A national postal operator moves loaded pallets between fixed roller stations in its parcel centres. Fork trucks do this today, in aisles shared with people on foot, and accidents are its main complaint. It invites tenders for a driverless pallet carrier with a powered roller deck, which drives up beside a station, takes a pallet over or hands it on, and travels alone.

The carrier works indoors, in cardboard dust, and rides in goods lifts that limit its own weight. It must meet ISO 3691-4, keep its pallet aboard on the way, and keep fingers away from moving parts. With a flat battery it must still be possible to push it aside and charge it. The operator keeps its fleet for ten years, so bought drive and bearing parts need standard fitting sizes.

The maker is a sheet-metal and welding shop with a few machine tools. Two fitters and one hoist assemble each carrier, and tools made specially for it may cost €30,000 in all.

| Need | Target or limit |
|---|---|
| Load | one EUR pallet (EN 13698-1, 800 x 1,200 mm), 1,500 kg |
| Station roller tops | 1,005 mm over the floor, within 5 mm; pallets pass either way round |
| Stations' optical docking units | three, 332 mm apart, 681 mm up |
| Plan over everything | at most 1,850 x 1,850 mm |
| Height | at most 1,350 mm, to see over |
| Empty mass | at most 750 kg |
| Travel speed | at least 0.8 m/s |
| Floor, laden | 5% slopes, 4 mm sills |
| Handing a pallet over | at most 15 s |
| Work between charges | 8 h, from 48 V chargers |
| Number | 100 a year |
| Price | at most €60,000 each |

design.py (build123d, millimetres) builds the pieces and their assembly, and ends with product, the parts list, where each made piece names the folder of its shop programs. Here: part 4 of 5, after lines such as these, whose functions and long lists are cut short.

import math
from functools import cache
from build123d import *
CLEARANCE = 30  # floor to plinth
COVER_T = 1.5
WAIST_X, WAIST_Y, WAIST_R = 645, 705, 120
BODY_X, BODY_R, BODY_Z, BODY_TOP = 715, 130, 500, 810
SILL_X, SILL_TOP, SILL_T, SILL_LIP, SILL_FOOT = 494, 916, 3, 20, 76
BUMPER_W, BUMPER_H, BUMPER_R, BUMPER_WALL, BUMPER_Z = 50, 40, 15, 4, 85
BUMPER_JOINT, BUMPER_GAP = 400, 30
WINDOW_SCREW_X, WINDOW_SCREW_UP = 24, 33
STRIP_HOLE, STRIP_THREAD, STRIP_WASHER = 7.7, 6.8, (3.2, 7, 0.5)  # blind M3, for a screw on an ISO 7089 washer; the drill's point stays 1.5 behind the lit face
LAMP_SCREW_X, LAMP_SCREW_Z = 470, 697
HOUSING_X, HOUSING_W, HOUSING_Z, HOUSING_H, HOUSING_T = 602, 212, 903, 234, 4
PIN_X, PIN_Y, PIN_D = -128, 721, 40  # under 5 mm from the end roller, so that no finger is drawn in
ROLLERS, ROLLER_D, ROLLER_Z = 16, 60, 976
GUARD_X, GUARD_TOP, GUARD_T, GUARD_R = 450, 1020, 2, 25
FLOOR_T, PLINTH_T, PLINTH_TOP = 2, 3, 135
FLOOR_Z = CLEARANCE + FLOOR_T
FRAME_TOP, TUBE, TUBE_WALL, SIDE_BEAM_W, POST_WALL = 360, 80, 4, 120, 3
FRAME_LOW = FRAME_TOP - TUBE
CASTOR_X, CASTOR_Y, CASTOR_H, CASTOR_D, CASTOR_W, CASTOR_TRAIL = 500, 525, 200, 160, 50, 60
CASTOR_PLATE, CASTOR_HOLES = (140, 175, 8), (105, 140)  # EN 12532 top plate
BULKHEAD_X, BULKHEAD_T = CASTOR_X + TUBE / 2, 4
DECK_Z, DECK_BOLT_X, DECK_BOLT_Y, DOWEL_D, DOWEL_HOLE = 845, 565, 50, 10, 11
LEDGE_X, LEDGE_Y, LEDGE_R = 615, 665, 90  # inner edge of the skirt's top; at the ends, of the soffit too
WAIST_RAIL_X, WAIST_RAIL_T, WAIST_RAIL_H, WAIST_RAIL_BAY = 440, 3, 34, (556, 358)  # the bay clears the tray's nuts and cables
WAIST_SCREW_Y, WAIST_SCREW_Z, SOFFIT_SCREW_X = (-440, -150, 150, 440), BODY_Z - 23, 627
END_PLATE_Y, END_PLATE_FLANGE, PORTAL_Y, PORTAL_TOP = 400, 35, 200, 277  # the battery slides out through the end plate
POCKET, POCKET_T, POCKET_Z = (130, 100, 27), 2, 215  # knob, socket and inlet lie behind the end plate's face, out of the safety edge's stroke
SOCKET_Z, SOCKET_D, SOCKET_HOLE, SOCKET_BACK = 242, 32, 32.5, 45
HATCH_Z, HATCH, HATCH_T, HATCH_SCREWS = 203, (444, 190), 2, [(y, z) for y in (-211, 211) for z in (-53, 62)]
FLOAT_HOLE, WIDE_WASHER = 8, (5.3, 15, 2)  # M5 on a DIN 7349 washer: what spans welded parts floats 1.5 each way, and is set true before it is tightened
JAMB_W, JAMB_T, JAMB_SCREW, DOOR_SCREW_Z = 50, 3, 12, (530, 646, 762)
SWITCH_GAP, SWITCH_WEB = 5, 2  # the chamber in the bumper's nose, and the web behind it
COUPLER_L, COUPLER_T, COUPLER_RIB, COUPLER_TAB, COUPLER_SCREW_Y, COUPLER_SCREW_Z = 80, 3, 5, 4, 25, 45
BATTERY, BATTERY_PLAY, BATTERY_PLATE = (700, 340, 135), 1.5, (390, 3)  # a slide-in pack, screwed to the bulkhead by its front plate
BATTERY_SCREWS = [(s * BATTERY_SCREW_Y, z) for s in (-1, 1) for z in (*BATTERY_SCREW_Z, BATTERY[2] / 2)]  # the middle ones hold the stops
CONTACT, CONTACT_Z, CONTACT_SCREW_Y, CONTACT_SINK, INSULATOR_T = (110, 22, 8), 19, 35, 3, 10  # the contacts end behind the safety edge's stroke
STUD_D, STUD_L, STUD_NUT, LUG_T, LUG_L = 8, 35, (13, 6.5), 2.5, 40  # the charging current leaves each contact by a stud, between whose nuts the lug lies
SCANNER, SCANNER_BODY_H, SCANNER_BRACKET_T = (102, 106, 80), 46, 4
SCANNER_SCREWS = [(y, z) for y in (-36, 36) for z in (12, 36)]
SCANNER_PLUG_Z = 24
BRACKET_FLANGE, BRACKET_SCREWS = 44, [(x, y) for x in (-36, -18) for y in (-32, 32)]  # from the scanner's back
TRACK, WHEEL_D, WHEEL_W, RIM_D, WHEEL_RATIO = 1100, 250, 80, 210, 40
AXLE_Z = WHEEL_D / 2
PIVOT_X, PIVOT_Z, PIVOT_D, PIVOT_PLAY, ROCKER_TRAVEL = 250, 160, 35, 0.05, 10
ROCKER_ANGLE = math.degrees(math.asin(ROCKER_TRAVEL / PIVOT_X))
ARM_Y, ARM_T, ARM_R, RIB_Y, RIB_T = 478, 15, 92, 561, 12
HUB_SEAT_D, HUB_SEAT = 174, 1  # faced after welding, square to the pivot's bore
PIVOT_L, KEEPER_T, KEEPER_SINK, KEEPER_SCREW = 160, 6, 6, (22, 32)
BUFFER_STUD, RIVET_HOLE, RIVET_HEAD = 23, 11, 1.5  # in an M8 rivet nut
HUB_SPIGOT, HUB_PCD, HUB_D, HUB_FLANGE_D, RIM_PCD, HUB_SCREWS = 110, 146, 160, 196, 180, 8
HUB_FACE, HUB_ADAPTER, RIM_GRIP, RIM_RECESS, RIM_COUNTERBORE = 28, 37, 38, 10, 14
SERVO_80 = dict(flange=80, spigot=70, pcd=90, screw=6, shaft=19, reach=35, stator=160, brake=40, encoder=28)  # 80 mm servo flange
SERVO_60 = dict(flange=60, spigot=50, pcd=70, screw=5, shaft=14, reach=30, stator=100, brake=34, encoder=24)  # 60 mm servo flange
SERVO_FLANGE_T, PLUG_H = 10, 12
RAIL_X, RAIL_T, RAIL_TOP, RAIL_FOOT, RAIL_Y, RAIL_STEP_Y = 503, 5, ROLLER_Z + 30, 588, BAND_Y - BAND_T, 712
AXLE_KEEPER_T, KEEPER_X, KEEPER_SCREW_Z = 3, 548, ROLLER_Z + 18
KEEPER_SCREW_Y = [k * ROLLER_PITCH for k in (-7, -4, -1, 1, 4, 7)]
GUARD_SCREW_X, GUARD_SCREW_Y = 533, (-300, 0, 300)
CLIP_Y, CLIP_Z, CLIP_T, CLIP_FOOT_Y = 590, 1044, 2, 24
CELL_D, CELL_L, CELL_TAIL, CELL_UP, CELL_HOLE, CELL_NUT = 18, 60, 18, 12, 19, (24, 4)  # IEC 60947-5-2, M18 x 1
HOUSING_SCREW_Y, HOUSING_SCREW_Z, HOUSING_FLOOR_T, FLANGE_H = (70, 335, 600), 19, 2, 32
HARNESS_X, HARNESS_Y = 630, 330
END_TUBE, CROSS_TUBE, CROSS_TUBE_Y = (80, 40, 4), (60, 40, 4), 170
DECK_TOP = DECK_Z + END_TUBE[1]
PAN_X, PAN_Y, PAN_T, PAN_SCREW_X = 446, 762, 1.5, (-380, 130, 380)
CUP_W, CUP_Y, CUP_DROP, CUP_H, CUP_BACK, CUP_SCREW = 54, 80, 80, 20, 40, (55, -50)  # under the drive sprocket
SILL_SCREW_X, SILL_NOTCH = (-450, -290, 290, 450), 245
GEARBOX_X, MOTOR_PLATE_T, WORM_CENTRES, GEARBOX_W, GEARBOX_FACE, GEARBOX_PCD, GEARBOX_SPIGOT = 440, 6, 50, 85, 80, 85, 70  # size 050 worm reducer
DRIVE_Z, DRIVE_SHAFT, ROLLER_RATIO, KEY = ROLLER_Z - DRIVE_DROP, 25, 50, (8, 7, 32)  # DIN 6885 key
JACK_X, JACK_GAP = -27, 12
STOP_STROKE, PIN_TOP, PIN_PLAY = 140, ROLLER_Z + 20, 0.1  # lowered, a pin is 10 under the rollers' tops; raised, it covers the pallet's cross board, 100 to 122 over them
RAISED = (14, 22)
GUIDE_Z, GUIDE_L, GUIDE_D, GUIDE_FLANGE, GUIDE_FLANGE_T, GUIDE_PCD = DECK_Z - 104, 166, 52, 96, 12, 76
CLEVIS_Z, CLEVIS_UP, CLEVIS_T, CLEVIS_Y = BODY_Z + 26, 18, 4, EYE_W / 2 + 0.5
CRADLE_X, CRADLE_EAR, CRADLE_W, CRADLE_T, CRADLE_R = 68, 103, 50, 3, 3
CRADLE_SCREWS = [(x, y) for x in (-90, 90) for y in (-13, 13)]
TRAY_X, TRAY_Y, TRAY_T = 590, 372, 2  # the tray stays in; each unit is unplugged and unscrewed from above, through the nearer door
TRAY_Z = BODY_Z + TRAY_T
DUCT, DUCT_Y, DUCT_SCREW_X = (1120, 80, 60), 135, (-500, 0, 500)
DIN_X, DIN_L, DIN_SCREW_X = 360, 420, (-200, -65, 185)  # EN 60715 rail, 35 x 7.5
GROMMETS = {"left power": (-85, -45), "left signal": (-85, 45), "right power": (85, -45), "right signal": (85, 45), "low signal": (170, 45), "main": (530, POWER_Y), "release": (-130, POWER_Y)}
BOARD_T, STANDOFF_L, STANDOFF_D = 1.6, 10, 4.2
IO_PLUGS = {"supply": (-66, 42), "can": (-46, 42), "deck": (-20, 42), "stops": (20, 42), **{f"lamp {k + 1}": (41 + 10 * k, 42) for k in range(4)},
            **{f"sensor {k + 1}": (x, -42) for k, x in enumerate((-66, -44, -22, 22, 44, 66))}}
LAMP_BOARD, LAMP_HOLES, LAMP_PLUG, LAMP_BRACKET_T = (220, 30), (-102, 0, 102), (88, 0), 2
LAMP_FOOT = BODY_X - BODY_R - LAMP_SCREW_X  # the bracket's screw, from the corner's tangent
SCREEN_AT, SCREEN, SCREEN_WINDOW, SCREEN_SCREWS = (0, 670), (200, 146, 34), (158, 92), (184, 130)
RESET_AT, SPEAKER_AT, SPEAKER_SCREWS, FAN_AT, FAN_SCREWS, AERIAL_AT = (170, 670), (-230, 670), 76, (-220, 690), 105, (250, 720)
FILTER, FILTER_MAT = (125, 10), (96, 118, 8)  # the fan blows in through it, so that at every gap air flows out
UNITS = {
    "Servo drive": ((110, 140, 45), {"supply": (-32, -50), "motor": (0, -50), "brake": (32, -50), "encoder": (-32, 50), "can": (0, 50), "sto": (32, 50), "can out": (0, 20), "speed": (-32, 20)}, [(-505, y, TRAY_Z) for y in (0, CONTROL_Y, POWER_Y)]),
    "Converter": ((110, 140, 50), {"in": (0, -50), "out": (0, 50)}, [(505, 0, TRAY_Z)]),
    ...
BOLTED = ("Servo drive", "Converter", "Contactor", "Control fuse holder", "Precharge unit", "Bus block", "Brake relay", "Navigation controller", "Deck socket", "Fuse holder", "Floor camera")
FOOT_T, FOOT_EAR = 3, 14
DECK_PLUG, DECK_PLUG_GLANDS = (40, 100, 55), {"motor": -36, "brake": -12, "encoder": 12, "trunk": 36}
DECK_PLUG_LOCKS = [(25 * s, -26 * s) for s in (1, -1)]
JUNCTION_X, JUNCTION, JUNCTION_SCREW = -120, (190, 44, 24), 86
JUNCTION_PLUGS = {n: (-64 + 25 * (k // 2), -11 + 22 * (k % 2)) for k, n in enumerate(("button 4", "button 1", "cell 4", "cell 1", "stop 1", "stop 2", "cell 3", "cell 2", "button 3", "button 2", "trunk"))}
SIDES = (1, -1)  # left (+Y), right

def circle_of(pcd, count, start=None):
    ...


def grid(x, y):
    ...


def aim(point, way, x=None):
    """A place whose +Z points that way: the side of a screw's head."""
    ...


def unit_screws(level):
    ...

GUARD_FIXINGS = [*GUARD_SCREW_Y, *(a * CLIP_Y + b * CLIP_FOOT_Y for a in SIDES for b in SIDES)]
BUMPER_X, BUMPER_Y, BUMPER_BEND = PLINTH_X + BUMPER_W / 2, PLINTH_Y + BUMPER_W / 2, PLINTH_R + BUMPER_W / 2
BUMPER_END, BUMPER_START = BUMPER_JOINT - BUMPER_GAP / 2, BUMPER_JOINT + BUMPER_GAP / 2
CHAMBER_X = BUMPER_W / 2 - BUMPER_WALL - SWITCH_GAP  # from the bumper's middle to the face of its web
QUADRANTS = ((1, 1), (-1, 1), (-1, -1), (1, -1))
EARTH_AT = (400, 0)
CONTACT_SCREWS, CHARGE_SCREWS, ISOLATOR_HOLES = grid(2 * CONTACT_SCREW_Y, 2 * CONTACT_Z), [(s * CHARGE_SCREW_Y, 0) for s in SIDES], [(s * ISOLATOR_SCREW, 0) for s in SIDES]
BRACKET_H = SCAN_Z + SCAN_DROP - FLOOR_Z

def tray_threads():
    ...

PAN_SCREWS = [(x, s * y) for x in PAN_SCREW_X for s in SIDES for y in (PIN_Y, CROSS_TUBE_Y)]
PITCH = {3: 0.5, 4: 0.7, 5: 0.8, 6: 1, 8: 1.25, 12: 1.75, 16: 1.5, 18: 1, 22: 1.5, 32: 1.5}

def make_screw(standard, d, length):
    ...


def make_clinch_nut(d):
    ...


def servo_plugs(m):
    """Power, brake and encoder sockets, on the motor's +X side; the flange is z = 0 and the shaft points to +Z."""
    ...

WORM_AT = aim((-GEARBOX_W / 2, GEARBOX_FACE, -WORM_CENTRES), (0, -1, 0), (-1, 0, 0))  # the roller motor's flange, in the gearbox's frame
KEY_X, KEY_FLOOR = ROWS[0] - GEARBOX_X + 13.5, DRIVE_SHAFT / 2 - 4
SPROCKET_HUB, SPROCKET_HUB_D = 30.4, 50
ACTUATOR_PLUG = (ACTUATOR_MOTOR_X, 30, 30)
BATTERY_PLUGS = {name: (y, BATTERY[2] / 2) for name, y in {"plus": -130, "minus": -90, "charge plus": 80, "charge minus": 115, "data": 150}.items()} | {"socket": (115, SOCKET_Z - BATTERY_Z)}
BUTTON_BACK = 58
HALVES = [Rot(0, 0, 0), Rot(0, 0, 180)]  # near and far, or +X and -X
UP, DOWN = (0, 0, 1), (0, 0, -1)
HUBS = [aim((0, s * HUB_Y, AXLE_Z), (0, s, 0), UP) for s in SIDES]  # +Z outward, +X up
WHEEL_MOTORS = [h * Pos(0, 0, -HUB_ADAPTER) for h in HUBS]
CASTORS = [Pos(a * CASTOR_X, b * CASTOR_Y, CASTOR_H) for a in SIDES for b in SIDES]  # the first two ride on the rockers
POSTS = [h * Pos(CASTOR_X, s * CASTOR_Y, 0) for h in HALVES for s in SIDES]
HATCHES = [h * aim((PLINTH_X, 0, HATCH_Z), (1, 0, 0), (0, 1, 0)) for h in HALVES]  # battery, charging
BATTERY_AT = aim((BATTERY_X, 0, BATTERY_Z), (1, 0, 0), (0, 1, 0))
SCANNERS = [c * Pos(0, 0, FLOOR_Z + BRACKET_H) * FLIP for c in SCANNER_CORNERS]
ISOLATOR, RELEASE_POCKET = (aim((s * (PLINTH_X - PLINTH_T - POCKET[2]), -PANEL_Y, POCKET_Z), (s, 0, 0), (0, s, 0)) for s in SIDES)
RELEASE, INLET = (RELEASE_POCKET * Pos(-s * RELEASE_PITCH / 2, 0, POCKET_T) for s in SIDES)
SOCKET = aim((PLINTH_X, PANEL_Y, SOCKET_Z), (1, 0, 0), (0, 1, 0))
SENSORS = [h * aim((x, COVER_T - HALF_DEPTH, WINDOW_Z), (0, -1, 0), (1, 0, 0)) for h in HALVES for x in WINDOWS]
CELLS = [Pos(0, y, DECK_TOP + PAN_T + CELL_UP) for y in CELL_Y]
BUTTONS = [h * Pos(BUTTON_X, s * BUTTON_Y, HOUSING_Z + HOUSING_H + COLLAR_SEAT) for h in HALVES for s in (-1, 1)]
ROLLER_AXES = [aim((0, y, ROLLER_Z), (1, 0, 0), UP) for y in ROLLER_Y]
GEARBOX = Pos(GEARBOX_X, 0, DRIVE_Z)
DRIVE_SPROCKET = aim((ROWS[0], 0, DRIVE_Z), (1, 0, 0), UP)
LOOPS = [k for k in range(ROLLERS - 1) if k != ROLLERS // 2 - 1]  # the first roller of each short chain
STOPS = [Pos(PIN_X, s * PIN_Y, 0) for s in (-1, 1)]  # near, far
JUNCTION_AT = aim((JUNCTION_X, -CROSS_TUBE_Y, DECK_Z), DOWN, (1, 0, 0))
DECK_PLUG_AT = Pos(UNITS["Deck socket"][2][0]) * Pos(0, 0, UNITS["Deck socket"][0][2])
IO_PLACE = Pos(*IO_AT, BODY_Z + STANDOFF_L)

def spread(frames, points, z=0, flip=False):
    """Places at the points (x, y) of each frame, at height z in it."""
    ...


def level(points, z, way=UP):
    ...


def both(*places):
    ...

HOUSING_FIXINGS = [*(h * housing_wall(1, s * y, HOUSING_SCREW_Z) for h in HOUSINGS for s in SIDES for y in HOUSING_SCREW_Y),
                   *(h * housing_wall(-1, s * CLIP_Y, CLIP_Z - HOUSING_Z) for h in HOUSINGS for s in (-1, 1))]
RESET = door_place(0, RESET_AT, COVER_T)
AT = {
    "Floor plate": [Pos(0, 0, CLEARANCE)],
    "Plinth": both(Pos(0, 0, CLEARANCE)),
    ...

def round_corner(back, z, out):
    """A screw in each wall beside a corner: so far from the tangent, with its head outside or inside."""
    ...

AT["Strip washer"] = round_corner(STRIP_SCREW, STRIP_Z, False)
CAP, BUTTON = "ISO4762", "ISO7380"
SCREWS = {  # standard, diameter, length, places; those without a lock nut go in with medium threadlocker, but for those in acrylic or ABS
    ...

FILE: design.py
    "Castor bolt": (CAP, 12, 25, spread(CASTORS, grid(*CASTOR_HOLES), -CASTOR_PLATE[2], True)),
    "Hub screw": (CAP, 8, 25, spread(HUBS, circle_of(HUB_PCD, HUB_SCREWS), HUB_SEAT - ARM_T, True)),
    "Wheel motor screw": (CAP, 6, 20, spread(WHEEL_MOTORS, circle_of(SERVO_80["pcd"], 4), -SERVO_FLANGE_T, True)),
    "Rim screw": (CAP, 8, 50, spread(HUBS, circle_of(RIM_PCD, HUB_SCREWS), HUB_FACE + RIM_GRIP)),
    "Keeper screw": (CAP, 8, 16, spread(AT["Pin keeper"], [(s * KEEPER_SCREW[0], KEEPER_SCREW[1]) for s in SIDES], KEEPER_T)),
    "Battery screw": (CAP, 6, 12, spread([BATTERY_AT], BATTERY_SCREWS, BATTERY_PLATE[1])),
    "Floor unit screw": (CAP, 4, 8, level(unit_screws(FLOOR_Z), FLOOR_Z + FOOT_T)),
    "Earth screw": (BUTTON, 4, 6, level([EARTH_AT], CLEARANCE, DOWN)),
    "Isolator screw": (BUTTON, 5, 12, spread([ISOLATOR], ISOLATOR_HOLES, POCKET_T)),
    "Hatch screw": (BUTTON, 5, 8, spread(HATCHES, HATCH_SCREWS, HATCH_T)),
    "Contact screw": (CAP, 5, 14, spread([CHARGER], CONTACT_SCREWS, 0, True)),
    "Charge block screw": (BUTTON, 5, 16, spread([CHARGER], CHARGE_SCREWS, INSULATOR_T)),
    "Scanner screw": (CAP, 5, 12, [s * aim((-SCANNER_BRACKET_T, y, z), (-1, 0, 0)) for s in SCANNERS for y, z in SCANNER_SCREWS]),
    "Bracket screw": (CAP, 4, 10, spread(SCANNERS, BRACKET_SCREWS, BRACKET_H - SCANNER_BRACKET_T, True)),
    "Tray screw": (BUTTON, 5, 10, spread(TRAY_FIXINGS, [(0, 0)], WIDE_WASHER[2])),
    "Unit screw": (CAP, 4, 8, level(unit_screws(TRAY_Z), TRAY_Z + FOOT_T)),
    "Duct screw": (BUTTON, 4, 6, [*spread(AT["Cable duct"], [(x, 0) for x in DUCT_SCREW_X], 2), *spread(AT["DIN rail"], [(x, 0) for x in DIN_SCREW_X], 1)]),
    "Board screw": (BUTTON, 3, 6, [s * Pos(0, 0, STANDOFF_L + BOARD_T) for s in AT["Standoff"]]),
    "Skirt screw": (BUTTON, 5, 10, spread(SKIRT_FIXINGS, [(0, 0)], WIDE_WASHER[2])),
    "Waist screw": (BUTTON, 4, 8, both(*[aim((WAIST_X, y, WAIST_SCREW_Z), (1, 0, 0)) for y in WAIST_SCREW_Y])),
    "Soffit screw": (BUTTON, 5, 10, spread(SOFFIT_FIXINGS, [(0, 0)], WIDE_WASHER[2])),
    "Strip screw": (BUTTON, 3, 8, spread(AT["Strip washer"], [(0, 0)], STRIP_WASHER[2])),
    "Lamp screw": (BUTTON, 4, 6, round_corner(LAMP_FOOT, LAMP_SCREW_Z, True)),
    "Sensor screw": (BUTTON, 4, 8, spread(SENSORS, [(s * WINDOW_SCREW_X, WINDOW_SCREW_UP) for s in SIDES], COVER_T)),
    "Panel screw": (BUTTON, 4, 8, [*spread(AT["Screen"], grid(*SCREEN_SCREWS), COVER_T), *spread(AT["Speaker"], grid(SPEAKER_SCREWS, SPEAKER_SCREWS), COVER_T)]),
    "Fan screw": (CAP, 4, 45, spread(AT["Filter frame"], grid(FAN_SCREWS, FAN_SCREWS), FILTER[1])),
    "Door screw": (BUTTON, 5, 10, spread(DOOR_FIXINGS, [(0, 0)], WIDE_WASHER[2])),
    "Gearbox screw": (BUTTON, 8, 16, [GEARBOX * aim((MOTOR_PLATE_T, y, z), (1, 0, 0)) for y, z in circle_of(GEARBOX_PCD, 4)]),
    "Cup screw": (BUTTON, 4, 6, [GEARBOX * aim((MOTOR_PLATE_T + PAN_T, s * CUP_SCREW[0], CUP_SCREW[1]), (1, 0, 0)) for s in SIDES]),
    "Roller motor screw": (CAP, 5, 20, spread([GEARBOX * WORM_AT], circle_of(SERVO_60["pcd"], 4), -SERVO_FLANGE_T, True)),
    "Sprocket set screw": ("ISO4026", 6, 8, [DRIVE_SPROCKET * aim((KEY_FLOOR + KEY[1] + 8, 0, 14), (1, 0, 0))]),
    "Lug screw": (CAP, 6, 16, [w * Pos(0, 0, 1.6) for w in LUGS]),
    "Jack screw": ("ISO4017", 6, 35, [j * Pos(0, 0, 35 - JACK_GAP - MOTOR_PLATE_T) for j in JACKS]),
    "Guide screw": (BUTTON, 8, 20, spread(STOPS, circle_of(GUIDE_PCD, 4), GUIDE_Z + GUIDE_L)),
    "Cradle screw": (CAP, 4, 8, spread(STOPS, CRADLE_SCREWS, DECK_Z - CRADLE_T, True)),
    "Clevis screw": (CAP, 6, 40, [s * aim((0, CLEVIS_Y + CLEVIS_T, CLEVIS_Z), (0, 1, 0)) for s in STOPS]),
    "Junction screw": (CAP, 4, 30, spread([JUNCTION_AT], [(s * JUNCTION_SCREW, 0) for s in SIDES], JUNCTION[2])),
    "Pan screw": (BUTTON, 4, 6, level(PAN_SCREWS, DECK_TOP + PAN_T)),
    "Sill screw": (BUTTON, 4, 8, both(*level([(x, -PIN_Y) for x in SILL_SCREW_X], DECK_Z - SILL_T, DOWN))),
    "Axle keeper screw": (CAP, 5, 10, both(*[aim((RAIL_X + RAIL_T + AXLE_KEEPER_T, y, KEEPER_SCREW_Z), (1, 0, 0)) for y in KEEPER_SCREW_Y])),
    "Guard screw": (BUTTON, 5, 10, both(*[aim((GUARD_SCREW_X, y, GUARD_TOP + CLIP_T * (y not in GUARD_SCREW_Y)), UP) for y in GUARD_FIXINGS])),
    "Deck bolt": (CAP, 12, 20, spread(POSTS, [(DECK_BOLT_X - CASTOR_X, s * DECK_BOLT_Y) for s in SIDES], DECK_Z + RAIL_T)),
    "Plug screw": (CAP, 4, 12, spread([DECK_PLUG_AT], DECK_PLUG_LOCKS, 4)),
    "Housing screw": (BUTTON, 5, 10, HOUSING_FIXINGS),
}
AT.update({name: screw[3] for name, screw in SCREWS.items()})


def behind(screw, depth):
    """Thread and places of the nuts that stand so far under a screw's heads."""
    return SCREWS[screw][1], spread(AT[screw], [(0, 0)], -depth, True)


CLINCH_NUTS = {
    "Floor nut": behind("Floor unit screw", FOOT_T + FLOOR_T),
    "Earth nut": behind("Earth screw", FLOOR_T),
    "Coupler nut": behind("Coupler screw", COUPLER_TAB + PLINTH_T),
    "Bracket nut": behind("Bracket screw", SCANNER_BRACKET_T + FLOOR_T),
    "Skirt nut": behind("Skirt screw", WIDE_WASHER[2] + COVER_T + PLINTH_T),
    "Hatch nut": behind("Hatch screw", HATCH_T + PLINTH_T),
    "Battery nut": behind("Battery screw", BATTERY_PLATE[1] + BULKHEAD_T),
    "Charge block nut": behind("Charge block screw", INSULATOR_T + HATCH_T),
    "Tray nut": behind("Tray screw", WIDE_WASHER[2] + TRAY_T + WAIST_RAIL_T),
    "Waist nut": behind("Waist screw", COVER_T + WAIST_RAIL_T),
    "Soffit nut": behind("Soffit screw", WIDE_WASHER[2] + COVER_T + WAIST_RAIL_T),
    "Unit nut": (4, level(tray_threads(), BODY_Z, DOWN)),
    "Lamp nut": behind("Lamp screw", COVER_T + LAMP_BRACKET_T),
    "Door nut": behind("Door screw", WIDE_WASHER[2] + COVER_T + JAMB_T),
    "Guard nut": (5, both(*level([(GUARD_SCREW_X, y) for y in GUARD_FIXINGS], GUARD_TOP - GUARD_T - AXLE_KEEPER_T, DOWN))),
    "Housing nut": behind("Housing screw", HOUSING_T + HOUSING_FLOOR_T),
}
AT.update({name: places for name, (_, places) in CLINCH_NUTS.items()})


def placed(name, piece):
    return [at * piece for at in AT[name]]


def clinched(name):
    return placed(name, make_clinch_nut(CLINCH_NUTS[name][0]))


def screwed(name):
    return placed(name, make_screw(*SCREWS[name][:3]))


# ---------------------------------------------------------------- cables
# Outside the ducts each run is tied to the frame every 150 mm and beside each plug; ties aren't drawn, nor lugs but for the two on the charging leads
LIVE, RETURN = "red rubber", "black rubber"  # single cores
POWER, SUPPLY, SIGNAL, SAFETY, DATA = "orange rubber", "blue rubber", "grey rubber", "yellow rubber", "green rubber"  # sheathed, with two cores or more
HOP_Z, LOW_RUN_Z, WALL_RUN_Z, DECK_RUN_Z = BODY_Z + 140, FRAME_TOP + 60, BODY_Z + 90, DECK_Z - 80  # levels at which cables run
PAST_BATTERY = PORTAL_Y + 35  # the battery's leads rise beside its way, and are unplugged and swung aside
TRAY_END, TRAY_SIDE = TRAY_X + 10, TRAY_Y + 25
GEARMOTOR_FROM, UNDER_GEARMOTOR = GEARBOX_X - GEARBOX_W - 15, HOP_Z + 25


def cable(d, finish, *corners, start=()):
    """A cable through corners (x, y, z) or (x, y, z, radius), each rounded to 3.3 diameters unless it has a radius."""
    bend = 3.3 * d
    points, radii = [], []
    for k, corner in enumerate(corners):
        x, y, z, r = (*corner, bend)[:4]
        if 1 < k < len(corners) - 1 and (Vector(x, y, z) - points[-1]).length < 2.1 * bend:  # too close for two bends
            if k < len(corners) - 2:
                continue
            points.pop(), radii.pop()
        points.append(Vector(x, y, z))
        radii.append(r)
    ways = [(b - a).normalized() for a, b in zip(points, points[1:])]
    through = [(points[0], ways[0])]
    for p, r, a, b in zip(points[1:], radii[1:], ways, ways[1:]):
        lead = r * math.tan(math.radians(a.get_angle(b)) / 2)
        through += [(p - a * lead, a), (p + b * lead, b)] if lead > 1 else []
    through.append((points[-1], ways[-1]))
    return {"d": d, "finish": finish, "through": [*start, *(["frame", [round(v, 1) for v in p], [round(v, 3) for v in way]] for p, way in through)]}


def point(place, *local):
    return tuple((place * Pos(*local)).position)


def plug(unit, name, k=0):
    (_, _, h), plugs, places = UNITS[unit]
    return point(Pos(places[k]), *plugs[name], h + PLUG_H)


def io_plug(name):
    return point(IO_PLACE, *IO_PLUGS[name], BOARD_T)


def rise(p, z):
    return (p[0], p[1], z)


def lanes(side, pitch):
    """Places (y, z) in the signal duct (1) or the power duct (-1), row by row."""
    across, high = (DUCT[1] - 8) // pitch, (DUCT[2] - 8) // pitch
    return [(side * (DUCT_Y + pitch * (k % across - (across - 1) / 2)), TRAY_Z + 6 + pitch * (k // across + 0.5)) for k in range(across * high)]


def free_lane(duct, d, *ends):
    """Takes the first lane that leaves a cable room to bend down into it."""
    found = next(lane for lane in duct if all(abs(lane[0] - p[1]) > 7 * d for p in ends))
    duct.remove(found)
    return found


def out_of_duct(to, y, z):
    hop = HOP_Z - 25 + abs(to[1] - y) / 4  # the farther, the higher
    if to[0] > GEARMOTOR_FROM:
        hop = min(hop, UNDER_GEARMOTOR)
    return [(to[0], y, z), (to[0], y, hop), rise(to, hop), to]


def hop_between(a, b, z=HOP_Z):
    return [a, rise(a, z), rise(b, z), b]


def ducted(d, finish, duct, *way, start=()):
    """A cable whose last stretch lies in a duct, unless it would run only a short way along it."""
    *before, a, b = way
    if abs(a[0] - b[0]) < 100:
        return cable(d, finish, *before, *hop_between(a, b, HOP_Z + abs(a[1] - b[1]) / 10), start=start)
    lane = free_lane(duct, d, a, b)
    return cable(d, finish, *before, *out_of_duct(a, *lane)[::-1], *out_of_duct(b, *lane), start=start)


def under_grommet(name, k, of, z):
    """Where the k-th of so many cables turns up from level z."""
    a, b = circle_of(18 if of < 3 else 26, of)[k] if of > 1 else (0, 0)
    return (GROMMETS[name][0] + a, GROMMETS[name][1] + b, z)


def power_cables(signal, power):
    battery = {name: point(BATTERY_AT, *at, BATTERY_PLATE[1] + PLUG_H) for name, at in BATTERY_PLUGS.items()}
    poles = [point(ISOLATOR, s * 22, 0, -45 - PLUG_H) for s in (-1, 1)]
    fuse_in, fuse_out, riser, low_z = plug("Fuse holder", "in"), plug("Fuse holder", "out"), LEDGE_X - 16, battery["plus"][2]
    plus, minus = under_grommet("main", 1, 2, LOW_RUN_Z + 15), under_grommet("main", 0, 2, LOW_RUN_Z + 15)
    socket, bend_z = point(SOCKET, 0, 0, -SOCKET_BACK), FRAME_TOP + 10
    found = [cable(11, LIVE, battery["plus"], (fuse_in[0], *battery["plus"][1:]), rise(fuse_in, low_z - 35), fuse_in),
             cable(11, LIVE, fuse_out, (fuse_out[0], *poles[0][1:]), poles[0]),
             cable(11, LIVE, poles[1], (riser, *poles[1][1:]), (riser, poles[1][1], bend_z), *hop_between(plus, plug("Contactor", "in"), HOP_Z + 20)),
             cable(11, LIVE, *hop_between(plug("Contactor", "out"), plug("Contactor", "in", 1))),
             ducted(11, LIVE, power, plug("Contactor", "out", 1), plug("Bus block", "plus")),
             ducted(11, RETURN, power, battery["minus"], (riser, *battery["minus"][1:]), (riser, -PAST_BATTERY, low_z + 35), (riser, -PAST_BATTERY, bend_z), minus, plug("Bus block", "minus")),
             cable(12, POWER, socket, (riser + 21, *socket[1:]), (riser + 21, *battery["socket"][1:]), battery["socket"]),
             cable(4, LIVE, *hop_between(plug("Contactor", "tap", 1), plug("Precharge unit", "in"), HOP_Z - 30)),
             ducted(4, LIVE, power, plug("Precharge unit", "out"), plug("Bus block", "precharge")),
             cable(5, LIVE, *hop_between(plug("Contactor", "tap"), plug("Control fuse holder", "in"), HOP_Z - 30)),
             ducted(5, LIVE, power, plug("Control fuse holder", "out"), plug("Converter", "in")),
             ducted(5, RETURN, power, plug("Bus block", "converter"), plug("Converter", "in")),
             cable(4, "copper", (*EARTH_AT, CLEARANCE - 2), (*EARTH_AT, 2.5), (EARTH_AT[0] - 120, EARTH_AT[1], 2.5))]  # drains static to the floor
    found += [ducted(9, POWER, power, plug("Bus block", f"drive {k + 1}"), plug("Servo drive", "supply", k)) for k in range(3)]
    for k, (name, finish) in enumerate((("charge plus", LIVE), ("charge minus", RETURN))):  # each hangs in a loop behind the charging hatch
        start, end, x, z, y = battery[name], point(AT["Charge lug"][k], LUG_L, 0, 4.5), riser + 6 - 12 * k, bend_z, SIDES[k] * 130
        found += [cable(8, finish, start, (x, *start[1:]), (x, PAST_BATTERY, low_z), (x, PAST_BATTERY, z), (CASTOR_X, y, z), (-riser, y, z), (-riser, y, BUMPER_Z), (end[0], y, BUMPER_Z), (end[0], y, end[2]), end)]
    low = []
    for k, (scanner, (a, b)) in enumerate(zip(SCANNERS, QUADRANTS)):  # up behind the bracket, and over the castor
        p, back, over = point(scanner, -PLUG_H, 0, SCANNER_PLUG_Z), point(scanner, -PLUG_H - 24, 0, SCANNER_PLUG_Z), (a * (riser - 9), b * END_PLATE_Y, FRAME_LOW + 30)
        low += [(6, SAFETY, [p, back, rise(back, over[2]), over, rise(over, LOW_RUN_Z + 10)], plug("Safety controller", f"scanner {k + 1}"))]
    leads = {"camera": [plug("Floor camera", "lan")], "battery": [battery["data"], (riser - 18, *battery["data"][1:]), (riser - 18, PAST_BATTERY, low_z)]}
    low += [(6, DATA, [*way, rise(way[-1], LOW_RUN_Z + 20)], plug("Network switch", name)) for name, way in leads.items()]
    nose_x = BUMPER_X + CHAMBER_X + SWITCH_GAP / 2
    for n, (h, s) in enumerate((h, s) for h in HALVES for s in (-1, 1)):  # each safety edge has a lead and an input of its own
        plan = [(nose_x, BUMPER_START if s < 0 else BUMPER_END), (nose_x, BUMPER_JOINT), (610, BUMPER_JOINT), (550, 325), (445, 325)]
        corners = [point(h, x, s * y, BUMPER_Z) for x, y in plan]
        low += [(3, SAFETY, [*corners, rise(corners[-1], LOW_RUN_Z + 40)], plug("Safety controller", f"bumper {n + 1}"))]
    for k, (name, p) in enumerate((("switch", point(RELEASE, 0, 0, -16)), ("inlet", point(INLET, 0, 0, -16)))):
        found += [ducted(5, SUPPLY, power, p, (-CASTOR_X, *p[1:]), under_grommet("release", k, 2, p[2]), plug("Brake relay", name))]
    return found + [ducted(d, finish, signal, *way, under_grommet("low signal", k, len(low), way[-1][2]), to) for k, (d, finish, way, to) in enumerate(low)]


MOTOR_LEADS = {"motor": (10, POWER), "brake": (5, SIGNAL), "encoder": (7, DATA)}


def wheel_cables(signal, power):
    found = []
    for k, (hand, s) in enumerate(zip(("left", "right"), SIDES)):
        for n, (name, (d, finish)) in enumerate(MOTOR_LEADS.items()):
            p, z = point(WHEEL_MOTORS[k], *servo_plugs(SERVO_80)[name]), LOW_RUN_Z - 20 * n
            to = plug("Brake relay", f"out {k + 1}") if name == "brake" else plug("Servo drive", name, k + 1)
            duct, up = (signal, under_grommet(f"{hand} signal", 0, 1, z)) if name == "encoder" else (power, under_grommet(f"{hand} power", n, 2, z))
            loop = [[f"{hand} rocker", list(rise(p, p[2] + more)), list(UP)] for more in (0, 40)]  # it swings freely from here to the first tie
            found += [ducted(d, finish, duct, (p[0], p[1] - s * 100, z), (p[0], s * (100 - 5 * n), z), up, to, start=loop)]
    return found


def tray_cables(signal, power):
    drives, safety, rail, hub = range(3), "Safety controller", "Terminal row", "Network switch"
    links = [(7, SUPPLY, plug("Converter", "out"), plug(rail, "in")), (6, SUPPLY, plug(rail, "io"), io_plug("supply")),
             *((5, SUPPLY, plug(rail, name), plug(unit, "supply")) for name, unit in (("navigation", "Navigation controller"), ("safety", safety), ("switch", hub), ("wireless", "Wireless client"))),
             *((5, DATA, plug(hub, name), plug(unit, "lan")) for name, unit in (("navigation", "Navigation controller"), ("safety", safety), ("wireless", "Wireless client"))),
             (5, SIGNAL, plug("Navigation controller", "can"), plug("Servo drive", "can")), (5, SIGNAL, plug("Navigation controller", "io"), io_plug("can")),
             *((5, SIGNAL, plug("Servo drive", "can out", k), plug("Servo drive", "can", k + 1)) for k in drives[:2]),
             *((5, SAFETY, plug(safety, f"sto {k + 1}"), plug("Servo drive", "sto", k)) for k in drives),
             *((5, DATA, plug("Servo drive", "speed", k), plug(safety, f"speed {k}")) for k in drives[1:]),
             (6, SAFETY, plug(safety, "buttons"), plug("Deck socket", "stop")), (6, SIGNAL, io_plug("deck"), plug("Deck socket", "signals")),
             (6, SIGNAL, io_plug("stops"), plug(safety, "relay in")), (6, SIGNAL, plug(safety, "relay out"), plug("Deck socket", "actuators")),
             (7, DATA, plug("Servo drive", "encoder"), plug("Deck socket", "encoder"))]
    found = [ducted(d, finish, signal, a, b) for d, finish, a, b in links]
    found += [ducted(d, finish, power, plug("Servo drive", name), plug("Deck socket", name)) for name, d, finish in (("motor", 8, POWER), ("brake", 5, SIGNAL))]
    found += [ducted(4, SAFETY, power, plug(safety, f"coil {k + 1}"), plug("Contactor", "coil", k)) for k in range(2)]
    found += [ducted(5, SIGNAL, power, plug("Servo drive", "brake", k), plug("Brake relay", f"in {k}")) for k in drives[1:]]
    found += [ducted(5, finish, power, plug(unit, "release"), plug("Brake relay", name)) for finish, unit, name in ((SUPPLY, rail, "supply"), (SAFETY, safety, "safety"))]
    walls = [(point(p, 0, -18 - PLUG_H, -16), f"sensor {k + 1}") for k, p in enumerate(SENSORS)] + [(point(p, *LAMP_PLUG, BOARD_T + 2), f"lamp {k + 1}") for k, p in enumerate(LAMPS)]
    for k, (p, name) in enumerate(walls):  # down the wall, along the tray, and over its middle into the signal duct
        side, x, (y, z) = math.copysign(TRAY_SIDE + 6 * k, p[1]), -6 * k, free_lane(signal, 4.5, io_plug(name))
        found += [cable(4.5, SIGNAL, p, rise(p, WALL_RUN_Z), (p[0], side, WALL_RUN_Z), (x, side, WALL_RUN_Z), (x, y, WALL_RUN_Z), (x, y, z), *out_of_duct(io_plug(name), y, z))]
    screen = [point(AT["Screen"][0], s * 30, -40, -SCREEN[2] - PLUG_H) for s in SIDES]
    doors = [(5, SUPPLY, screen[0], plug(rail, "screen")), (5, DATA, screen[1], plug(hub, "screen")), (4, SAFETY, point(RESET, 0, 0, -BUTTON_BACK), plug(safety, "reset")),
             (4, SIGNAL, point(AT["Speaker"][0], 0, 0, -42 - PLUG_H), plug("Navigation controller", "audio")),
             (5, SUPPLY, point(AT["Fan frame"][0], 0, 0, -25), plug(rail, "fan")), (4, DATA, point(AT["Aerial"][0], 0, 0, -16), plug("Wireless client", "aerial"))]
    for k, (d, finish, p, to) in enumerate(doors):  # each in a loose loop, so that the door can be stood aside and unplugged
        end, loop, (y, z) = math.copysign(TRAY_END + 8 * k, p[0]), 30 - TRAY_Y, free_lane(signal, d, to)
        found += [cable(d, finish, p, (end, *p[1:]), (end, loop, p[2]), (end, loop, z), (end, y, z), *out_of_duct(to, y, z))]
    return found


def deck_cables():
    def gland(name, z):
        p = point(DECK_PLUG_AT, 0, DECK_PLUG_GLANDS[name], DECK_PLUG[2] + PLUG_H)
        return [rise(p, z), p]

    def port(name, z):
        p = point(JUNCTION_AT, *JUNCTION_PLUGS[name], JUNCTION[2] + PLUG_H)
        return [rise(p, z), p]

    found = [cable(10, SIGNAL, *port("trunk", DECK_RUN_Z - 30)[::-1], *gland("trunk", DECK_RUN_Z - 30))]
    for k, (name, (d, finish)) in enumerate(MOTOR_LEADS.items()):  # tied under the far cross tube
        p, y, z, x = point(GEARBOX * WORM_AT, *servo_plugs(SERVO_60)[name]), CROSS_TUBE_Y + 15 * (k - 1), DECK_Z - 6, DECK_PLUG_AT.position.X
        found += [cable(min(d, 8), finish, p, (p[0] - 60, *p[1:]), (p[0] - 60, y, z), (x + 30 - 15 * k, y, z), *gland(name, z - 15 * k))]
    for k, s in enumerate(SIDES):
        p, to = point(AT["Actuator case"][k], ACTUATOR_PLUG[0], s * (ACTUATOR_PLUG[1] - 5), ACTUATOR_PLUG[2]), port(f"stop {k + 1}", DECK_RUN_Z - 10)
        found += [cable(6, SIGNAL, p, (p[0], p[1] + 50 * s, p[2]), (p[0], p[1] + 50 * s, DECK_RUN_Z - 10), *to)]
    for k, button in enumerate(BUTTONS):  # in a loop, long enough to plug it in before the housing is lowered
        p, high, low = point(button, 0, 0, -BUTTON_BACK), GUARD_TOP + 20, HOUSING_Z + 45
        x, y, loop, to = math.copysign(HARNESS_X, p[0]), math.copysign(HARNESS_Y, p[1]), math.copysign(HARNESS_Y - 130, p[1]), port(f"button {k + 1}", DECK_RUN_Z + 6)
        found += [cable(6, SAFETY, p, rise(p, high), (x, loop, high), (x, loop, low), (x, y, low), (x, y, to[0][2]), (to[0][0], y, to[0][2]), *to)]
    for k, cell in enumerate(CELLS):
        p, to = point(cell, 0, 0, -CELL_L - CELL_TAIL), port(f"cell {k + 1}", DECK_RUN_Z - 6 * k)
        found += [cable(4, SIGNAL, p, rise(p, to[0][2]), *to)]
    return found


def cables():
    ducts = lanes(1, 8), lanes(-1, 12)
    return power_cables(*ducts) + wheel_cables(*ducts) + tray_cables(*ducts) + deck_cables()


# ---------------------------------------------------------------- materials and bought parts
GREY, DARK, FRAME_PAINT, BLACK, ZINC = "#525356 paint", "#323336 paint", "#2a2a2c paint", "#151516 paint", "zinc steel"
S235, S355, DC01, DX51, ALLOY = "mild steel S235", "structural steel S355", "steel DC01", "galvanised steel DX51D", "aluminium 6061-T6"

MADE = {  # material and finish: pieces
    (S235, FRAME_PAINT): ("Floor plate", "Plinth", "Battery rail", "Battery strap", "Bulkhead", "Cross beam", "Side beam", "Castor stool", "Post", "Waist rail", "End plate", "Rear end plate",
                          "Isolator pocket", "Release pocket", "End stay", "Wheel guard", "Battery apron", "Jack pad"),
    (S355, FRAME_PAINT): ("Pivot cheek", "Castor pad", "Post cap", "Rocker arm", "Rocker arm B", "Rocker rib", "Rocker boss"),
    (S235, GREY): ("Deck rail", "Cross tube", "Motor lug", "Deck band", "Housing floor", "Sill", "Jamb", "Battery hatch", "Charging hatch"),
    (S355, GREY): ("End tube", "Guide pad", "Lifting lug"),
    (S355, "blackened steel"): ("Stop guide",),
    (DC01, GREY): ("Skirt", "Skirt top", "Soffit", "Body panel", "Shoulder", "Neck", "Control door", "Fan door", "Chain trough"),
    (DC01, DARK): ("Waist", "Waist rib"),
    (DC01, BLACK): ("Guard", "Drip pan", "Oil cup"),
    (S235, BLACK): ("Axle keeper", "Scanner bracket"),
    (S235, ZINC): ("Pin keeper", "Motor plate", "Actuator cradle", "Clevis lug", "Battery stop", "Wheel rim"),
    (DX51, ZINC): ("Electrics tray", "Lamp bracket", "Housing clip"),
    (S235, "chrome"): ("Roller tube",),
    ("steel C45", "chrome"): ("Roller sprocket",),
    ("alloy steel 42CrMo4", "chrome"): ("Stop pin",),
    ("steel C45", "steel"): ("Roller axle",),
    ("alloy steel 42CrMo4", "steel"): ("Pivot pin",),
    (ALLOY, "aluminium"): ("Roller cap",),
    ("aluminium 6063-T6", "aluminium"): ("Face bumper rail", "End bumper rail"),
    ("phosphor bronze", "bronze"): ("Rocker bush",),
    ("copper", "copper"): ("Charge contact",),
    ("rubber EPDM", "black rubber"): ("Bumper coupler",),
    ("rubber NBR", "#e07a1f plastic"): ("Wheel tread",),
    ("phenolic laminate", "#2b2420 plastic"): ("Charge block",),
    ("acetal (POM)", "#dcdcde plastic"): ("Button collar",),
    ("acrylic", "#7fd0f5 plastic"): ("Light strip",),
    ("ABS", "#525356 plastic"): ("Housing A", "Housing B"),
    ("FR4", "green plastic"): ("IO board", "Lamp board"),
}


def tapped(d, points, way, depth, male=False):
    return [{"male": male, "d": d, "pitch": PITCH[d], "from": list(p), "to": list(Vector(p) + Vector(way) * depth)} for p in points]


def flat(points, z):
    return [(x, y, z) for x, y in points]


STEEL, CAST, CASE, PLASTIC = ("steel", "steel"), ("aluminium", "aluminium"), ("aluminium", "black paint"), ("ABS", "black plastic")
PALE, RED = ("ABS", "light grey plastic"), ("ABS", "#b81c28 plastic")
OWN = {  # a unit as it is sold: its parts, each with material, finish, grams and threads
    "planetary hub reducer 40:1, 300 N m, 10 kN radial, for an 80 flange servo motor": {
        "Hub spindle": (*STEEL, 5600, tapped(8, flat(circle_of(HUB_PCD, HUB_SCREWS), 0), UP, 12) + tapped(6, flat(circle_of(SERVO_80["pcd"], 4), -HUB_ADAPTER), UP, 14)),
        "Hub sun": (*STEEL, 380),
        "Hub drum": (*STEEL, 5200, tapped(8, flat(circle_of(RIM_PCD, HUB_SCREWS), HUB_FACE), DOWN, 15)),
        "Hub seal": ("rubber", "black rubber", 50),
        "Hub bearing inner ring": (*STEEL, 380),
        "Hub bearing outer ring": (*STEEL, 450)},
    "servo motor 48 V 1.25 kW, 4 N m at 3000 rpm, 10 N m peak, 80 flange, with 24 V spring brake of 3.2 N m and sine-cosine safety encoder": {
        "Wheel motor stator": (*CASE, 2800), "Wheel motor rotor": (*STEEL, 1050), "Wheel motor brake": (*CASE, 700), "Wheel motor encoder": (*PLASTIC, 150)},
    "servo motor 48 V 400 W, 1.27 N m at 3000 rpm, 60 flange, with 24 V spring brake and 2500 line encoder": {
        "Roller motor stator": (*CASE, 950), "Roller motor rotor": (*STEEL, 380), "Roller motor brake": (*CASE, 380), "Roller motor encoder": (*PLASTIC, 90)},
    "worm gearbox size 050, 50:1, 73 N m, 180 N m in a shock, 25 mm output shaft, for a 60 flange servo motor": {
        "Gearbox case": (*CAST, 2100, tapped(8, [(0, y, z) for y, z in circle_of(GEARBOX_PCD, 4)], (-1, 0, 0), 14)
                         + tapped(5, [(x - GEARBOX_W / 2, GEARBOX_FACE, z - WORM_CENTRES) for x, z in circle_of(SERVO_60["pcd"], 4)], (0, -1, 0), 14)),
        "Gearbox output": (*STEEL, 1550), "Gearbox worm": (*STEEL, 280)},
    "heavy swivel castor 160 x 50, polyurethane on iron, 800 kg, 60 trail, plate 175 x 140": {
        "Castor plate": ("steel", ZINC, 1900), "Castor fork": ("steel", ZINC, 2100), "Castor wheel": ("polyurethane", "#e07a1f plastic", 2900)},
    "self-locking linear actuator 24 V 2 A, 200 N, 40 mm/s, 140 stroke, 22 mm tube, with two end switches and Hall encoder": {
        "Actuator case": (*CAST, 650), "Actuator rod": ("stainless steel", "stainless steel", 200)},
    "rubber buffer 30 x 20 with M8 x 23 stud": {"Buffer stud": ("steel", ZINC, 19, tapped(8, [(0, 0, 0)], DOWN, BUFFER_STUD, True)), "Buffer rubber": ("rubber", "black rubber", 15)},
    "blind rivet nut M8, flat head, sheet 3-5.5, steel": {"Rivet nut": ("steel", ZINC, 7.3, tapped(8, [(0, 0, -7.4)], DOWN, 8))},
    "sprocket 08B-1, 16 teeth, hardened, 25 bore with keyway and M6 set screw hole": {"Drive sprocket": (*STEEL, 470, tapped(6, [(SPROCKET_HUB_D / 2, 0, 14)], (-1, 0, 0), 9))},
    "roller chain 08B-1, 30 links with connecting link": {"Roller chain": ("steel", "blackened steel", 263)},
    "roller chain 08B-1, 58 links with connecting link": {"Drive chain": ("steel", "blackened steel", 508)},
    "parallel key DIN 6885 A 8 x 7 x 32": {"Drive key": (*STEEL, 13)},
    "shaft circlip DIN 471 20 x 1.2, groove 19 x 1.3": {"Circlip": ("spring steel", "blackened spring steel", 1.308)},
    "thick washer DIN 7349 M5": dict.fromkeys(("Skirt washer", "Tray washer", "Soffit washer", "Door washer"), ("steel", ZINC, 2.4)),
    "self-adhesive foam strip 15 x 10, closed-cell EPDM, 900 long": {"Soffit seal": ("foam", "black rubber", 18)},
    "copper threaded stud M8 x 35": {"Charge stud": ("copper", "copper", 13, tapped(STUD_D, [(0, 0, 0)], UP, STUD_L, True))},
    "brass nut M8": {"Stud nut": ("brass", "brass", 5, tapped(STUD_D, [(0, 0, 0)], UP, STUD_NUT[1]))},
    "tubular cable lug 16 mm2 for M8, tinned copper": {"Charge lug": ("copper", "tin", 12)},
    "wrapped composite bush 40 x 44 x 40": {"Guide bush": (*STEEL, 79)},
    "rod wiper 40 x 48 x 5": {"Wiper": ("rubber", "black rubber", 4)},
    "nylon snap bushing for a 40 mm hole in a 2 mm panel": {"Grommet": ("PA6", "black plastic", 3)},
    "nylon snap bushing for a 20 mm hole in a 3 mm panel": {"Plinth grommet": ("PA6", "black plastic", 1.5)},
    "safety edge 50 x 40, EPDM with switching chamber, PL d, curved to order, 2170 long": {"Face bumper": ("rubber", "black rubber", 1620)},
    "safety edge 50 x 40, EPDM with switching chamber, PL d, straight, 770 long": {"End bumper": ("rubber", "black rubber", 575)},
    "end plug of a safety edge, with 8k2 terminating resistor": {"Bumper plug": ("rubber", "black rubber", 2)},
    "slide-in lithium iron phosphate battery 48 V 80 Ah, 150 A, with thermistors, two fused charge ports behind ideal diodes, and a protection circuit that a charger wakes": {"Battery": ("steel", "#2f4f7f paint", 45000)},
    "battery isolator switch 48 V 200 A": {"Isolator body": (*PLASTIC, 260, tapped(5, flat(ISOLATOR_HOLES, 0), DOWN, 12)), "Isolator knob": (*RED, 20)},
    "fuse holder with 125 A 80 V bolt-down fuse": {"Fuse holder": (*PLASTIC, 180)},
    "fuse holder with 15 A 80 V blade fuse": {"Control fuse holder": (*PLASTIC, 40)},
    "contactor 48 V 150 A, 24 V coil, with mirror contact": {"Contactor": (*PLASTIC, 430)},
    "cased precharge resistor 47 ohm 50 W": {"Precharge unit": (*PLASTIC, 120)},
    "fused distribution block 48 V 150 A": {"Bus block": (*PLASTIC, 480)},
    "DC servo drive 48 V, 40 A, 100 A peak, CANopen, safe torque off, encoder output, 24 V brake output": {"Servo drive": (*CASE, 900)},
    "DC converter 48 V to 24 V 15 A": {"Converter": (*CAST, 900)},
    "navigation controller 24 V 25 W, with gyro, Ethernet, CAN and audio output": {"Navigation controller": (*CASE, 1100)},
    "safety controller 24 V 12 W, PL e, with speed monitor for two axes, four 8k2 edge inputs and 6 A relay outputs": {"Safety controller": ("ABS", "yellow plastic", 650)},
    "brake release relay module 24 V 2 A, two guided changeover contacts, with diodes for a second supply": {"Brake relay": (*PALE, 220)},
    "panel socket M16, four poles, 24 V 5 A": {"Release socket": ("zinc", "nickel", 25, tapped(16, [(0, 0, 0)], DOWN, 16, True))},
    "panel inlet M16, two poles, 24 V 5 A": {"Release inlet": ("zinc", "nickel", 25, tapped(16, [(0, 0, 0)], DOWN, 16, True))},
    "panel charging socket M32, 48 V 40 A, two poles and pilot": {"Charging socket": (*PLASTIC, 70, tapped(SOCKET_D, [(0, 0, 0)], DOWN, 20, True))},
    "panel nut M32 x 1.5": {"Charging socket nut": (*PLASTIC, 5, tapped(SOCKET_D, [(0, 0, 0)], UP, 6))},
    "Ethernet switch 24 V 10 W, 8 ports with power over Ethernet": {"Network switch": (*PALE, 320)},
    "wireless client 24 V 6 W": {"Wireless client": (*PALE, 280)},
    "fused terminal row 24 V, 9 ways": {"Terminal row": (*PALE, 240)},
    "heavy connector, panel half, 48 V 25 A and signal inserts": {"Deck socket": (*CAST, 420, tapped(4, flat(DECK_PLUG_LOCKS, UNITS["Deck socket"][0][2]), DOWN, 10))},
    "heavy connector, cable hood, 48 V 25 A and signal inserts": {"Deck plug": (*CAST, 330)},
    "sensor distribution box 24 V, 10 ports": {"Junction box": (*PLASTIC, 260)},
    "floor code camera 24 V 5 W with ring light, powered over Ethernet": {"Floor camera": (*CASE, 380)},
    "safety laser scanner 24 V 4 W, 275 degrees, protective field to 3 m": {"Scanner": ("aluminium", "#26262a paint", 560, tapped(5, [(0, y, z) for y, z in SCANNER_SCREWS], (1, 0, 0), 10)), "Scanner window": ("PC", "black plastic", 110)},
    "optical docking sensor 24 V 1 W": {"Docking sensor": (*PLASTIC, 110, tapped(4, [(s * WINDOW_SCREW_X, WINDOW_SCREW_UP, 0) for s in SIDES], DOWN, 10)), "Docking lens": ("acrylic", "#8f1420 plastic", 1)},
    "photocell M18 x 1, 24 V 20 mA, PNP, background suppressed beyond 150 mm": {"Photocell": (*PLASTIC, 25, tapped(CELL_D, [(0, 0, 0)], DOWN, CELL_L, True))},
    "panel nut M18 x 1": {"Photocell nut": (*PLASTIC, 1, tapped(CELL_D, [(0, 0, 0)], UP, CELL_NUT[1]))},
    "emergency stop button 22 mm, 70 mm head, latching, two break contacts 24 V": {
        "Stop button body": (*PLASTIC, 20, tapped(22, [(0, 0, 0)], DOWN, 22, True)), "Stop button head": (*RED, 70), "Stop button contacts": (*PLASTIC, 35)},
    "push button 22 mm, one make contact 24 V": {
        "Reset button body": (*PLASTIC, 20, tapped(22, [(0, 0, 0)], DOWN, 22, True)), "Reset button cap": ("ABS", "blue plastic", 4), "Reset button contacts": (*PLASTIC, 30)},
    "panel nut M22 x 1.5": dict.fromkeys(("Stop button nut", "Reset button nut"), (*PLASTIC, 2, tapped(22, [(0, 0, 0)], UP, 6))),
    "touch screen 7 inch, 24 V 7 W": {"Screen": (*PLASTIC, 600, tapped(4, flat(grid(*SCREEN_SCREWS), 0), DOWN, 10))},
    "cased speaker 8 ohm 10 W": {"Speaker": (*PLASTIC, 260, tapped(4, flat(grid(SPEAKER_SCREWS, SPEAKER_SCREWS), 0), DOWN, 10))},
    "axial fan 120 x 120 x 25, 24 V 3 W, 135 m3/h": {"Fan frame": (*PLASTIC, 101), "Fan rotor": (*PLASTIC, 70)},
    "filter for a 120 fan, with slide-in G3 mat": {"Filter frame": (*PLASTIC, 45), "Filter mat": ("felt", "white fabric", 3)},
    "puck aerial 2.4 and 5 GHz with M16 stud": {"Aerial": (*PLASTIC, 60, tapped(16, [(0, 0, 0)], DOWN, 16, True))},
    "panel nut M16 x 1.5": dict.fromkeys(("Aerial nut", "Release inlet nut"), ("brass", "nickel", 8, tapped(16, [(0, 0, 0)], UP, 5))),
    "slotted cable duct 80 x 60": {"Cable duct": ("PVC", "grey plastic", 400)},
    "top hat rail EN 60715 35 x 7.5": {"DIN rail": ("steel", ZINC, 150)},
}
STANDARD = {"Deck dowel": "ISO2338 10x20", "Rod pin": "ISO2338 6x36", "Lug washer": "ISO7089 M6", "Strip washer": "ISO7089 M3", "Fan nut": "ISO10511 M4", "Jack nut": "ISO4032 M6", "Clevis nut": "ISO7040 M6",
            "Standoff": "STANDOFF M3x10", **dict.fromkeys(("Roller bearing inner ring", "Roller bearing outer ring"), "BEARING 6204"),
            **{name: f"CLINCH M{d}" for name, (d, _) in CLINCH_NUTS.items()}, **{name: f"{s[0]} M{s[1]}x{s[2]}" for name, s in SCREWS.items()}}


def pieces():
    table = {name: {"folder": name.lower().replace(" ", "_"), "material": material, "finish": finish} for (material, finish), names in MADE.items() for name in names}
    table |= {name: {"bought": unit, **dict(zip(("material", "finish", "grams", "threads"), part))} for unit, parts in OWN.items() for name, part in parts.items()}
    table |= {name: {"bought": standard} for name, standard in STANDARD.items()}
    table["Rivet nut"]["set"] = True
    table["Circlip"]["flexible"] = True
    return table


# ---------------------------------------------------------------- copies
def every(*names):
    return [f"{name}-{k + 1}" for name in names for k in range(len(AT[name]))]


def some(name, *numbers):
    return [f"{name}-{k}" for k in numbers]


def share(k, of, *names):
    """The copies that belong to the k-th of so many equal sets."""
    return [c for name in names for n in [len(AT[name]) // of] for c in every(name)[k * n:k * n + n]]


def place_of(copy):
    name, _, number = copy.rpartition("-")
    return AT[name][int(number) - 1]


def pairs(a, b, how):
    """Joins the copies of two lists in turn; the shorter list's copies each take an equal share."""
    n = max(len(a), len(b))
    return [[a[k * len(a) // n], b[k * len(b) // n], how] for k in range(n)]


def crosswise(a, b, how):
    return [[p, q, how] for p in a for q in b]


HANDS, ENDS = ("left", "right"), ("near", "far")
ARMS = every("Rocker arm", "Rocker arm B")
HUB_FIXED = ("Hub spindle", "Hub bearing inner ring")
HUB_TURNING = ("Hub drum", "Hub bearing outer ring", "Hub seal")
WHEEL_MOTOR_CASE = ("Wheel motor stator", "Wheel motor brake", "Wheel motor encoder")
CLIPPED = [name for name in UNITS if name not in BOLTED]


def bodies():
    table = {"frame": ["Floor plate-1"]}
    for k, hand in enumerate(HANDS):
        table[f"{hand} rocker"] = ([ARMS[k]] + share(k, 2, "Rocker rib", "Rocker boss", "Rocker bush", *HUB_FIXED, *WHEEL_MOTOR_CASE, "Hub screw", "Wheel motor screw")
                                   + share(k, 4, "Castor pad", "Castor plate", "Castor bolt"))
        table[f"{hand} wheel"] = share(k, 2, *HUB_TURNING, "Wheel rim", "Wheel tread", "Rim screw")
        table[f"{hand} wheel rotor"] = share(k, 2, "Wheel motor rotor", "Hub sun")
        table[f"{ENDS[k]} stop"] = share(k, 2, "Stop pin", "Rod pin", "Actuator rod")
    for k in range(4):
        table[f"castor {k + 1} swivel"] = share(k, 4, "Castor fork")
        table[f"castor {k + 1} wheel"] = share(k, 4, "Castor wheel")
        table[f"stop button {k + 1}"] = share(k, 4, "Stop button head")
    for k in range(ROLLERS):
        table[f"roller {k + 1}"] = share(k, ROLLERS, "Roller tube", "Roller sprocket", "Roller cap", "Roller bearing outer ring")
    return table | {"conveyor": every("Gearbox output", "Drive key", "Drive sprocket", "Sprocket set screw"), "conveyor rotor": every("Roller motor rotor", "Gearbox worm"),
                    "isolator": every("Isolator knob"), "reset button": every("Reset button cap"), "fan": every("Fan rotor")}


def joint(name, on, place, kind="hinge", axis=None, **more):
    return {"name": name, "type": kind, "on": on, "moves": name, "at": list(place.position), "axis": list(axis or Plane(place).z_dir), **more}


def joints():
    found = []
    for k, hand in enumerate(HANDS):
        found += [joint(f"{hand} rocker", "frame", Pos(PIVOT_X, SIDES[k] * CASTOR_Y, PIVOT_Z), axis=(0, 1, 0), range=[-ROCKER_ANGLE, ROCKER_ANGLE], holds_by="load"),
                  joint(f"{hand} wheel", f"{hand} rocker", Pos(0, SIDES[k] * TRACK / 2, AXLE_Z), axis=(0, 1, 0)),
                  joint(f"{hand} wheel rotor", f"{hand} rocker", WHEEL_MOTORS[k], axis=(0, 1, 0)),
                  joint(f"{ENDS[k]} stop", "frame", STOPS[k] * Pos(0, 0, DECK_TOP), "slide", range=[-RAISED[k], STOP_STROKE - RAISED[k]])]
    for k in range(4):
        found += [joint(f"castor {k + 1} swivel", f"{HANDS[k]} rocker" if k < 2 else "frame", CASTORS[k], holds_by="load"),
                  joint(f"castor {k + 1} wheel", f"castor {k + 1} swivel", AT["Castor wheel"][k]),
                  joint(f"stop button {k + 1}", "frame", BUTTONS[k], "slide", range=[-5, 0], holds_by=share(k, 4, "Stop button body", "Stop button head"))]
    found += [joint(f"roller {k + 1}", "frame", axis) for k, axis in enumerate(ROLLER_AXES)]
    return found + [joint("conveyor", "frame", DRIVE_SPROCKET), joint("conveyor rotor", "frame", GEARBOX * WORM_AT),
                    joint("isolator", "frame", ISOLATOR, range=[0, 90], holds_by=every("Isolator body", "Isolator knob")),
                    joint("reset button", "frame", RESET, "slide", range=[-3, 0], holds_by="hand"),
                    joint("fan", "frame", AT["Fan rotor"][0])]


def couples():
    middle = ROLLERS // 2
    found = [{"follows": f"{hand} wheel rotor", "drive": f"{hand} wheel", "ratio": -WHEEL_RATIO, "between": share(k, 2, "Hub sun", "Hub drum"), "unit": True} for k, hand in enumerate(HANDS)]
    found += [{"follows": "conveyor rotor", "drive": "conveyor", "ratio": ROLLER_RATIO, "between": every("Gearbox worm", "Gearbox output"), "unit": True}]
    found += [{"follows": f"roller {n}", "drive": "conveyor", "between": [f"Roller sprocket-{n}", "Drive sprocket-1"], "belt": "Drive chain-1"} for n in (middle, middle + 1)]
    for loop, k in sorted(enumerate(LOOPS), key=lambda item: abs(item[1] + 1 - middle)):  # from the middle outward
        outer, inner = (k + 1, k + 2) if k < middle else (k + 2, k + 1)
        found += [{"follows": f"roller {outer}", "drive": f"roller {inner}", "between": some("Roller sprocket", outer, inner), "belt": f"Roller chain-{loop + 1}"}]
    return found
